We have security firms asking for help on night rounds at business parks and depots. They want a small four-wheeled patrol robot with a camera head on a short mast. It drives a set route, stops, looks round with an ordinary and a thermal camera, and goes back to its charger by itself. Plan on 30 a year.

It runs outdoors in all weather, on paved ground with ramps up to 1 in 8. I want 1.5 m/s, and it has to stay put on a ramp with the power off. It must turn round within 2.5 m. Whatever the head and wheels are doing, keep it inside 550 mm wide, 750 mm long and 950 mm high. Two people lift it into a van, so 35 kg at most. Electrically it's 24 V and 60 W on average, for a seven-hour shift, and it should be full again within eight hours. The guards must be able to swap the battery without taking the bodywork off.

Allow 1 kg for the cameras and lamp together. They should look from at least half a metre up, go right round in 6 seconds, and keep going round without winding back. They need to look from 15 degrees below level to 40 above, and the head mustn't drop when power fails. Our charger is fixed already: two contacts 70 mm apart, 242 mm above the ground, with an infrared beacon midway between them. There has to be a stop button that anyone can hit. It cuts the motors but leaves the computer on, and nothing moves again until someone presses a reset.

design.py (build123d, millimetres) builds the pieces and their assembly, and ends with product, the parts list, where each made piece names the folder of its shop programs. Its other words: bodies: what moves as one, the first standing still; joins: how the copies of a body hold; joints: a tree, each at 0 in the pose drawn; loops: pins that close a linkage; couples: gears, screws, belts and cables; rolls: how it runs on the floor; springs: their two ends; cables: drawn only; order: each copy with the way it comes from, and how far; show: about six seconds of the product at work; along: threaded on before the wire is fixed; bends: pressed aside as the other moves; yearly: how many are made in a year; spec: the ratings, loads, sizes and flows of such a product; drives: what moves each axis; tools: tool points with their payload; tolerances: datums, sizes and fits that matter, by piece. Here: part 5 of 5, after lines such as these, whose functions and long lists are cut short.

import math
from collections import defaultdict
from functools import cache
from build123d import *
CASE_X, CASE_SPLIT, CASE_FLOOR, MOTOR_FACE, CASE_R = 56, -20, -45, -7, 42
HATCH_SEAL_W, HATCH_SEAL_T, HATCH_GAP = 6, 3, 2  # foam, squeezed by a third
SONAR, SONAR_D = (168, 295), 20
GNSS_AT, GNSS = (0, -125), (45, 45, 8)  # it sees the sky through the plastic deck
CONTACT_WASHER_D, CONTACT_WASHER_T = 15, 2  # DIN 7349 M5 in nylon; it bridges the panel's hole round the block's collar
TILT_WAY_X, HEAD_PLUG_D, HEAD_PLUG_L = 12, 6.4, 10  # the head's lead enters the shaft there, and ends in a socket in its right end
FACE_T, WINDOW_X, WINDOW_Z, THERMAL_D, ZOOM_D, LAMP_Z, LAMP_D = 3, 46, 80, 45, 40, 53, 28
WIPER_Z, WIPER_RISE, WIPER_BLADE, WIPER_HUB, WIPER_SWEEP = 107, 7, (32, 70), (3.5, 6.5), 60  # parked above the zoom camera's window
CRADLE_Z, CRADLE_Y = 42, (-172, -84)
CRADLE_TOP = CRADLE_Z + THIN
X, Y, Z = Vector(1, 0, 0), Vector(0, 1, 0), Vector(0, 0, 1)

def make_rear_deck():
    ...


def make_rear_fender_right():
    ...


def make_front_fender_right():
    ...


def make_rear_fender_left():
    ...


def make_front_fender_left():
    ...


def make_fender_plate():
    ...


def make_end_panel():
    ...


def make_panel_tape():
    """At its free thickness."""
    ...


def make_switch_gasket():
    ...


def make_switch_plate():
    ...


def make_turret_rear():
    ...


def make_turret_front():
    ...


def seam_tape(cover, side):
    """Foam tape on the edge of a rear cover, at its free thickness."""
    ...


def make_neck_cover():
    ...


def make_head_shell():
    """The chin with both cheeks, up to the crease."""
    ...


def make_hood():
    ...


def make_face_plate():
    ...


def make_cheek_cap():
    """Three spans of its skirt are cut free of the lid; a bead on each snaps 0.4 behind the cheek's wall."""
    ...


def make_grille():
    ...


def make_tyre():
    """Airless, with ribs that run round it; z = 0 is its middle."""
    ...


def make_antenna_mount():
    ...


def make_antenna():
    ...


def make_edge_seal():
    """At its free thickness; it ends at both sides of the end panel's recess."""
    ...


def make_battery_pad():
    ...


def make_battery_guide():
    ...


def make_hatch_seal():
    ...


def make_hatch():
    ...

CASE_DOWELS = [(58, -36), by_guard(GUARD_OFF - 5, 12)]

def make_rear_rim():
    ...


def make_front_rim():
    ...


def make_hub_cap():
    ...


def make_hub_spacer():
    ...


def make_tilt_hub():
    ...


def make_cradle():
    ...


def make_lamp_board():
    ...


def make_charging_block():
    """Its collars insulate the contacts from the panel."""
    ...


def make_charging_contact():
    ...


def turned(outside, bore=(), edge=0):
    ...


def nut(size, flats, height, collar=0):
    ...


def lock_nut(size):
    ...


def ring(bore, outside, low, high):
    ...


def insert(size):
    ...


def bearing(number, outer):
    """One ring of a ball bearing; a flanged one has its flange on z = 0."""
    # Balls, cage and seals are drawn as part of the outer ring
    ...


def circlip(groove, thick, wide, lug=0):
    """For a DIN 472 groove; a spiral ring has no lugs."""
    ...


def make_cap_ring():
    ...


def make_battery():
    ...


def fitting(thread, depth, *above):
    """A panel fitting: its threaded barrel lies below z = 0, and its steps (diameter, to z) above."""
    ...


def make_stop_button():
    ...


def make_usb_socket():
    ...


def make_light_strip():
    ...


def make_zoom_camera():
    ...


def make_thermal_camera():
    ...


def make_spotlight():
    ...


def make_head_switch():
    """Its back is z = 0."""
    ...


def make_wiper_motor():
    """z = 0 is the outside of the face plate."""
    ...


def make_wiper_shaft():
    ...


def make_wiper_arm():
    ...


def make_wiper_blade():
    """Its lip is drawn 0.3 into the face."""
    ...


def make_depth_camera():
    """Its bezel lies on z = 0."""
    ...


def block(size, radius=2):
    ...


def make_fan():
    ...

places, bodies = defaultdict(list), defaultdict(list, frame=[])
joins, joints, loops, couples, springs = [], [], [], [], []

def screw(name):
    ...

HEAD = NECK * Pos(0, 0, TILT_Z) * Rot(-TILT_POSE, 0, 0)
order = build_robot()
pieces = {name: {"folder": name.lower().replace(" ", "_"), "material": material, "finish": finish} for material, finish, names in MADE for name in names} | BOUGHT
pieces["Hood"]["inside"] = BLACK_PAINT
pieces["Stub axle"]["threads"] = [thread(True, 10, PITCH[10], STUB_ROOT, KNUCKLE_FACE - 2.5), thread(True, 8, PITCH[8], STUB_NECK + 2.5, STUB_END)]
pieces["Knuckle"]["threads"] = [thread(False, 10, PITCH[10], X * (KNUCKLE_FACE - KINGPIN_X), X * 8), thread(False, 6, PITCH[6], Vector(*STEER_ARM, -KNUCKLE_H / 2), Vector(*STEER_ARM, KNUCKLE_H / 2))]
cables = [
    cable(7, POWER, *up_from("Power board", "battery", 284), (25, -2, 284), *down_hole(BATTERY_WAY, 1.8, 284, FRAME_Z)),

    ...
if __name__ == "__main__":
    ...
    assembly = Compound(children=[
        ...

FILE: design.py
        *[at * turned([(4.6, -7, 0), (HEAD_PLUG_D, 0, HEAD_PLUG_L + 4)], edge=0.3) for at in places["Head plug"]],  # Head plug
        *[at * make_tilt_hub() for at in places["Tilt hub"]],  # Tilt hub
        *[at * screw("Hub set screw") for at in places["Hub set screw"]],  # Hub set screw
        *[at * make_neck_cover() for at in places["Neck cover"]],  # Neck cover
        *[at * make_cradle() for at in places["Cradle"]],  # Cradle
        *[at * make_head_switch() for at in places["Head switch"]],  # Head switch
        *[at * make_lamp_board() for at in places["Lamp board"]],  # Lamp board
        *[at * make_fan() for at in places["Fan"]],  # Fan
        *[at * screw("Fan screw") for at in places["Fan screw"]],  # Fan screw
        *[at * nut(3, 5.5, 2.4) for at in places["Fan nut"]],  # Fan nut
        *[at * turned([(28, 0, 3), (16, 3, 7)]) for at in places["Speaker"]],  # Speaker
        *[at * turned([(9.7, 0, 5)]) for at in places["Microphone"]],  # Microphone
        *[at * make_zoom_camera() for at in places["Zoom camera"]],  # Zoom camera
        *[at * screw("Head screw") for at in places["Head screw"]],  # Head screw
        *[at * make_thermal_camera() for at in places["Thermal camera"]],  # Thermal camera
        *[at * make_spotlight() for at in places["Spotlight"]],  # Spotlight
        *[at * make_face_plate() for at in places["Face plate"]],  # Face plate
        *[at * turned([(THERMAL_D, 0, FACE_T)]) for at in places["Thermal window"]],  # Thermal window
        *[at * turned([(ZOOM_D, 0, FACE_T)]) for at in places["Camera window"]],  # Camera window
        *[at * turned([(LAMP_D, 0, FACE_T)]) for at in places["Lamp window"]],  # Lamp window
        *[at * make_wiper_motor() for at in places["Wiper motor"]],  # Wiper motor
        *[at * make_wiper_shaft() for at in places["Wiper shaft"]],  # Wiper shaft
        *[at * make_wiper_arm() for at in places["Wiper arm"]],  # Wiper arm
        *[at * make_wiper_blade() for at in places["Wiper blade"]],  # Wiper blade
        *[at * make_head_shell() for at in places["Head shell"]],  # Head shell
        *[at * make_grille() for at in places["Grille"]],  # Grille
        *[at * make_hood() for at in places["Hood"]],  # Hood
        *[at * screw("Hub screw") for at in places["Hub screw"]],  # Hub screw
        *[at * make_cheek_cap() for at in places["Cheek cap"]],  # Cheek cap
        *[at * make_front_fender_left() for at in places["Front fender left"]],  # Front fender left
        *[at * insert(4) for at in places["Insert M4"]],  # Insert M4
        *[at * fitting(SONAR_D - 2.3, 16, (SONAR_D + 1, 1.5), (15, 2.2)) for at in places["Ultrasonic sensor"]],  # Ultrasonic sensor
        *[at * make_front_fender_right() for at in places["Front fender right"]],  # Front fender right
        *[at * make_depth_camera() for at in places["Depth camera"]],  # Depth camera
        *[at * make_turret_front() for at in places["Turret front"]],  # Turret front
        *[at * screw("Turret screw") for at in places["Turret screw"]],  # Turret screw
        *[at * make_rear_deck() for at in places["Rear deck"]],  # Rear deck
        *[at * block(GNSS, 6) for at in places["GNSS antenna"]],  # GNSS antenna
        *[at * make_rear_fender_left() for at in places["Rear fender left"]],  # Rear fender left
        *[at * make_fender_plate() for at in places["Fender plate"]],  # Fender plate
        *[at * make_antenna_mount() for at in places["Antenna mount"]],  # Antenna mount
        *[at * make_antenna() for at in places["Antenna"]],  # Antenna
        *[at * make_rear_fender_right() for at in places["Rear fender right"]],  # Rear fender right
        *[at * make_end_panel() for at in places["End panel"]],  # End panel
        *[at * make_panel_tape() for at in places["Panel tape"]],  # Panel tape
        *[at * make_edge_seal() for at in places["Edge seal"]],  # Edge seal
        *[at * fitting(16, 24, (19, 2), (12, 3.2)) for at in places["Reset button"]],  # Reset button
        *[at * nut(16, 19, 3) for at in places["Panel nut M16"]],  # Panel nut M16
        *[at * fitting(16, 16, (19, 2), (17, 8)) for at in places["Charging inlet"]],  # Charging inlet
        *[at * fitting(20, 24, (25, 3), (22, 8)) for at in places["Network socket"]],  # Network socket
        *[at * nut(20, 23, 3) for at in places["Panel nut M20"]],  # Panel nut M20
        *[at * fitting(8, 14, (11, 5)) for at in places["Service socket"]],  # Service socket
        *[at * nut(8, 11, 3) for at in places["Panel nut M8"]],  # Panel nut M8
        *[at * make_usb_socket() for at in places["USB socket"]],  # USB socket
        *[at * make_light_strip() for at in places["Light strip"]],  # Light strip
        *[at * make_charging_block() for at in places["Charging block"]],  # Charging block
        *[at * fitting(8, 12, (11, 1.2)) for at in places["Docking sensor"]],  # Docking sensor
        *[at * make_charging_contact() for at in places["Charging contact"]],  # Charging contact
        *[at * ring(5.3, CONTACT_WASHER_D, 0, CONTACT_WASHER_T) for at in places["Insulating washer"]],  # Insulating washer
        *[at * screw("Cover screw") for at in places["Cover screw"]],  # Cover screw
        *[at * make_turret_rear() for at in places["Turret rear"]],  # Turret rear
        *[at * make_switch_gasket() for at in places["Switch gasket"]],  # Switch gasket
        *[at * make_switch_plate() for at in places["Switch plate"]],  # Switch plate
        *[at * make_stop_button() for at in places["Emergency stop button"]],  # Emergency stop button
        *[at * nut(22, 25, 3) for at in places["Panel nut M22"]],  # Panel nut M22
        *[at * fitting(22, 26, (27, 2.5), (21, 3.5), (15, 5)) for at in places["Main switch"]],  # Main switch
        *[at * seam_tape("Deck", -1) for at in places["Deck tape left"]],  # Deck tape left
        *[at * seam_tape("Turret", -1) for at in places["Turret tape left"]],  # Turret tape left
        *[at * seam_tape("Deck", 1) for at in places["Deck tape right"]],  # Deck tape right
        *[at * seam_tape("Turret", 1) for at in places["Turret tape right"]],  # Turret tape right
        *[at * make_rear_rim() for at in places["Rear rim"]],  # Rear rim
        *[at * make_tyre() for at in places["Tyre"]],  # Tyre
        *[at * ring(10.5, 25, 0, 4) for at in places["Washer M10"]],  # Washer M10
        *[at * lock_nut(10) for at in places["Lock nut M10"]],  # Lock nut M10
        *[at * make_hub_cap() for at in places["Hub cap"]],  # Hub cap
        *[at * make_cap_ring() for at in places["Cap ring"]],  # Cap ring
        *[at * make_front_rim() for at in places["Front rim"]],  # Front rim
        *[at * bearing("6001", False) for at in places["Bearing 6001 inner"]],  # Bearing 6001 inner
        *[at * bearing("6001", True) for at in places["Bearing 6001 outer"]],  # Bearing 6001 outer
        *[at * make_hub_spacer() for at in places["Hub spacer"]],  # Hub spacer
        *[at * circlip(29.4, 1.2, 2.9, 4.8) for at in places["Hub circlip"]],  # Hub circlip
        *[at * ring(8.4, 16, 0, 1.6) for at in places["Washer M8"]],  # Washer M8
        *[at * lock_nut(8) for at in places["Lock nut M8"]],  # Lock nut M8
        *[at * make_battery_pad() for at in places["Battery pad"]],  # Battery pad
        *[at * make_battery_guide() for at in places["Battery guide"]],  # Battery guide
        *[at * make_hatch_seal() for at in places["Hatch seal"]],  # Hatch seal
        *[at * make_battery() for at in places["Battery"]],  # Battery
        *[at * make_hatch() for at in places["Hatch"]],  # Hatch
        *[at * ring(4.3, 8, 0, HATCH_GAP) for at in places["Hatch spacer"]],  # Hatch spacer
        *[at * ring(4.3, 9, 0, 0.8) for at in places["Washer M4"]],  # Washer M4
        *[at * screw("Hatch screw") for at in places["Hatch screw"]],  # Hatch screw
    ])

product = {
    "name": "Four-wheeled patrol robot with pan-tilt sensor head",
    "yearly": 30,
    "pieces": pieces,
    "bodies": bodies,
    # Bushes, lip seals, the spring pin and clinch parts are sold oversize, and drawn at the size of their seats
    "joins": joins,
    # Joints within a linkage have a range that only bounds them: the dampers' bump stops and the knuckles' lugs end their travel
    "joints": joints,
    "loops": loops,
    "couples": couples,
    "springs": springs,
    "bends": [["V ring-1", "Seal ring-1"], ["Wiper blade-1", "Face plate-1"], ["Wiper blade-1", "Camera window-1"]],
    "drives": [
        {"joint": "drive", "by": ["Drive motor-1", "Drive rotor-1"], "rated": 8, "peak": 16, "speed": 960, "brake": True},
        {"joint": "steer", "by": ["Steering servo-1", "Servo shaft-1"], "rated": 4, "peak": 6, "speed": 60},
        {"joint": "pan", "by": ["Stepper motor-1", "Stepper rotor-1"], "rated": 1.5, "peak": 2, "speed": 70},
        {"joint": "tilt", "by": ["Stepper motor-2", "Stepper rotor-2"], "rated": 3.5, "peak": 5, "speed": 70},
        {"joint": "wiper", "by": ["Wiper motor-1", "Wiper shaft-1"], "rated": 0.1, "peak": 0.2, "speed": 120}],
    "tools": [{"on": "Cradle-1", "at": (HEAD * Pos(0, sum(CRADLE_Y) / 2, CRADLE_TOP)).position, "payload_kg": 1}],
    # The rear tyres stand under "drive", which turns them through the differential
    "rolls": {"along": [0, 1, 0], "driven_by": "drive",
              "wheels": [["drive", "Tyre-1"], ["drive", "Tyre-3"], ["left front wheel", "Tyre-2"], ["right front wheel", "Tyre-4"]]},
    "tolerances": {name: {"features": [{"at": Vector(p) + Z * (CASE_SPLIT + depth), "position": 0.02} for p in CASE_DOWELS]} for name, depth in (("Gear case", -4), ("Differential case", 4))},
    "cables": cables,
    "order": order,
    "show": [
        {"move": {"pan": -160, "tilt": -30}, "seconds": 2.3},
        {"move": {"drive": -360, "steer": 20}, "seconds": 1.2},
        {"move": {"drive": -720, "steer": -20, "tilt": -48}, "seconds": 1.2},
        {"move": {"steer": 0, "pan": -70, "tilt": 12, "wiper": WIPER_SWEEP}, "seconds": 1.3},
        {"light": True, "move": {"pan": 0, "tilt": 0, "wiper": 0}, "seconds": 1}],
    "spec": {"grams": 30000, "size": [414, 580, 800], "volts": 24, "watts": 60, "run_hours": 7, "use": "vehicle, outdoor"},
}
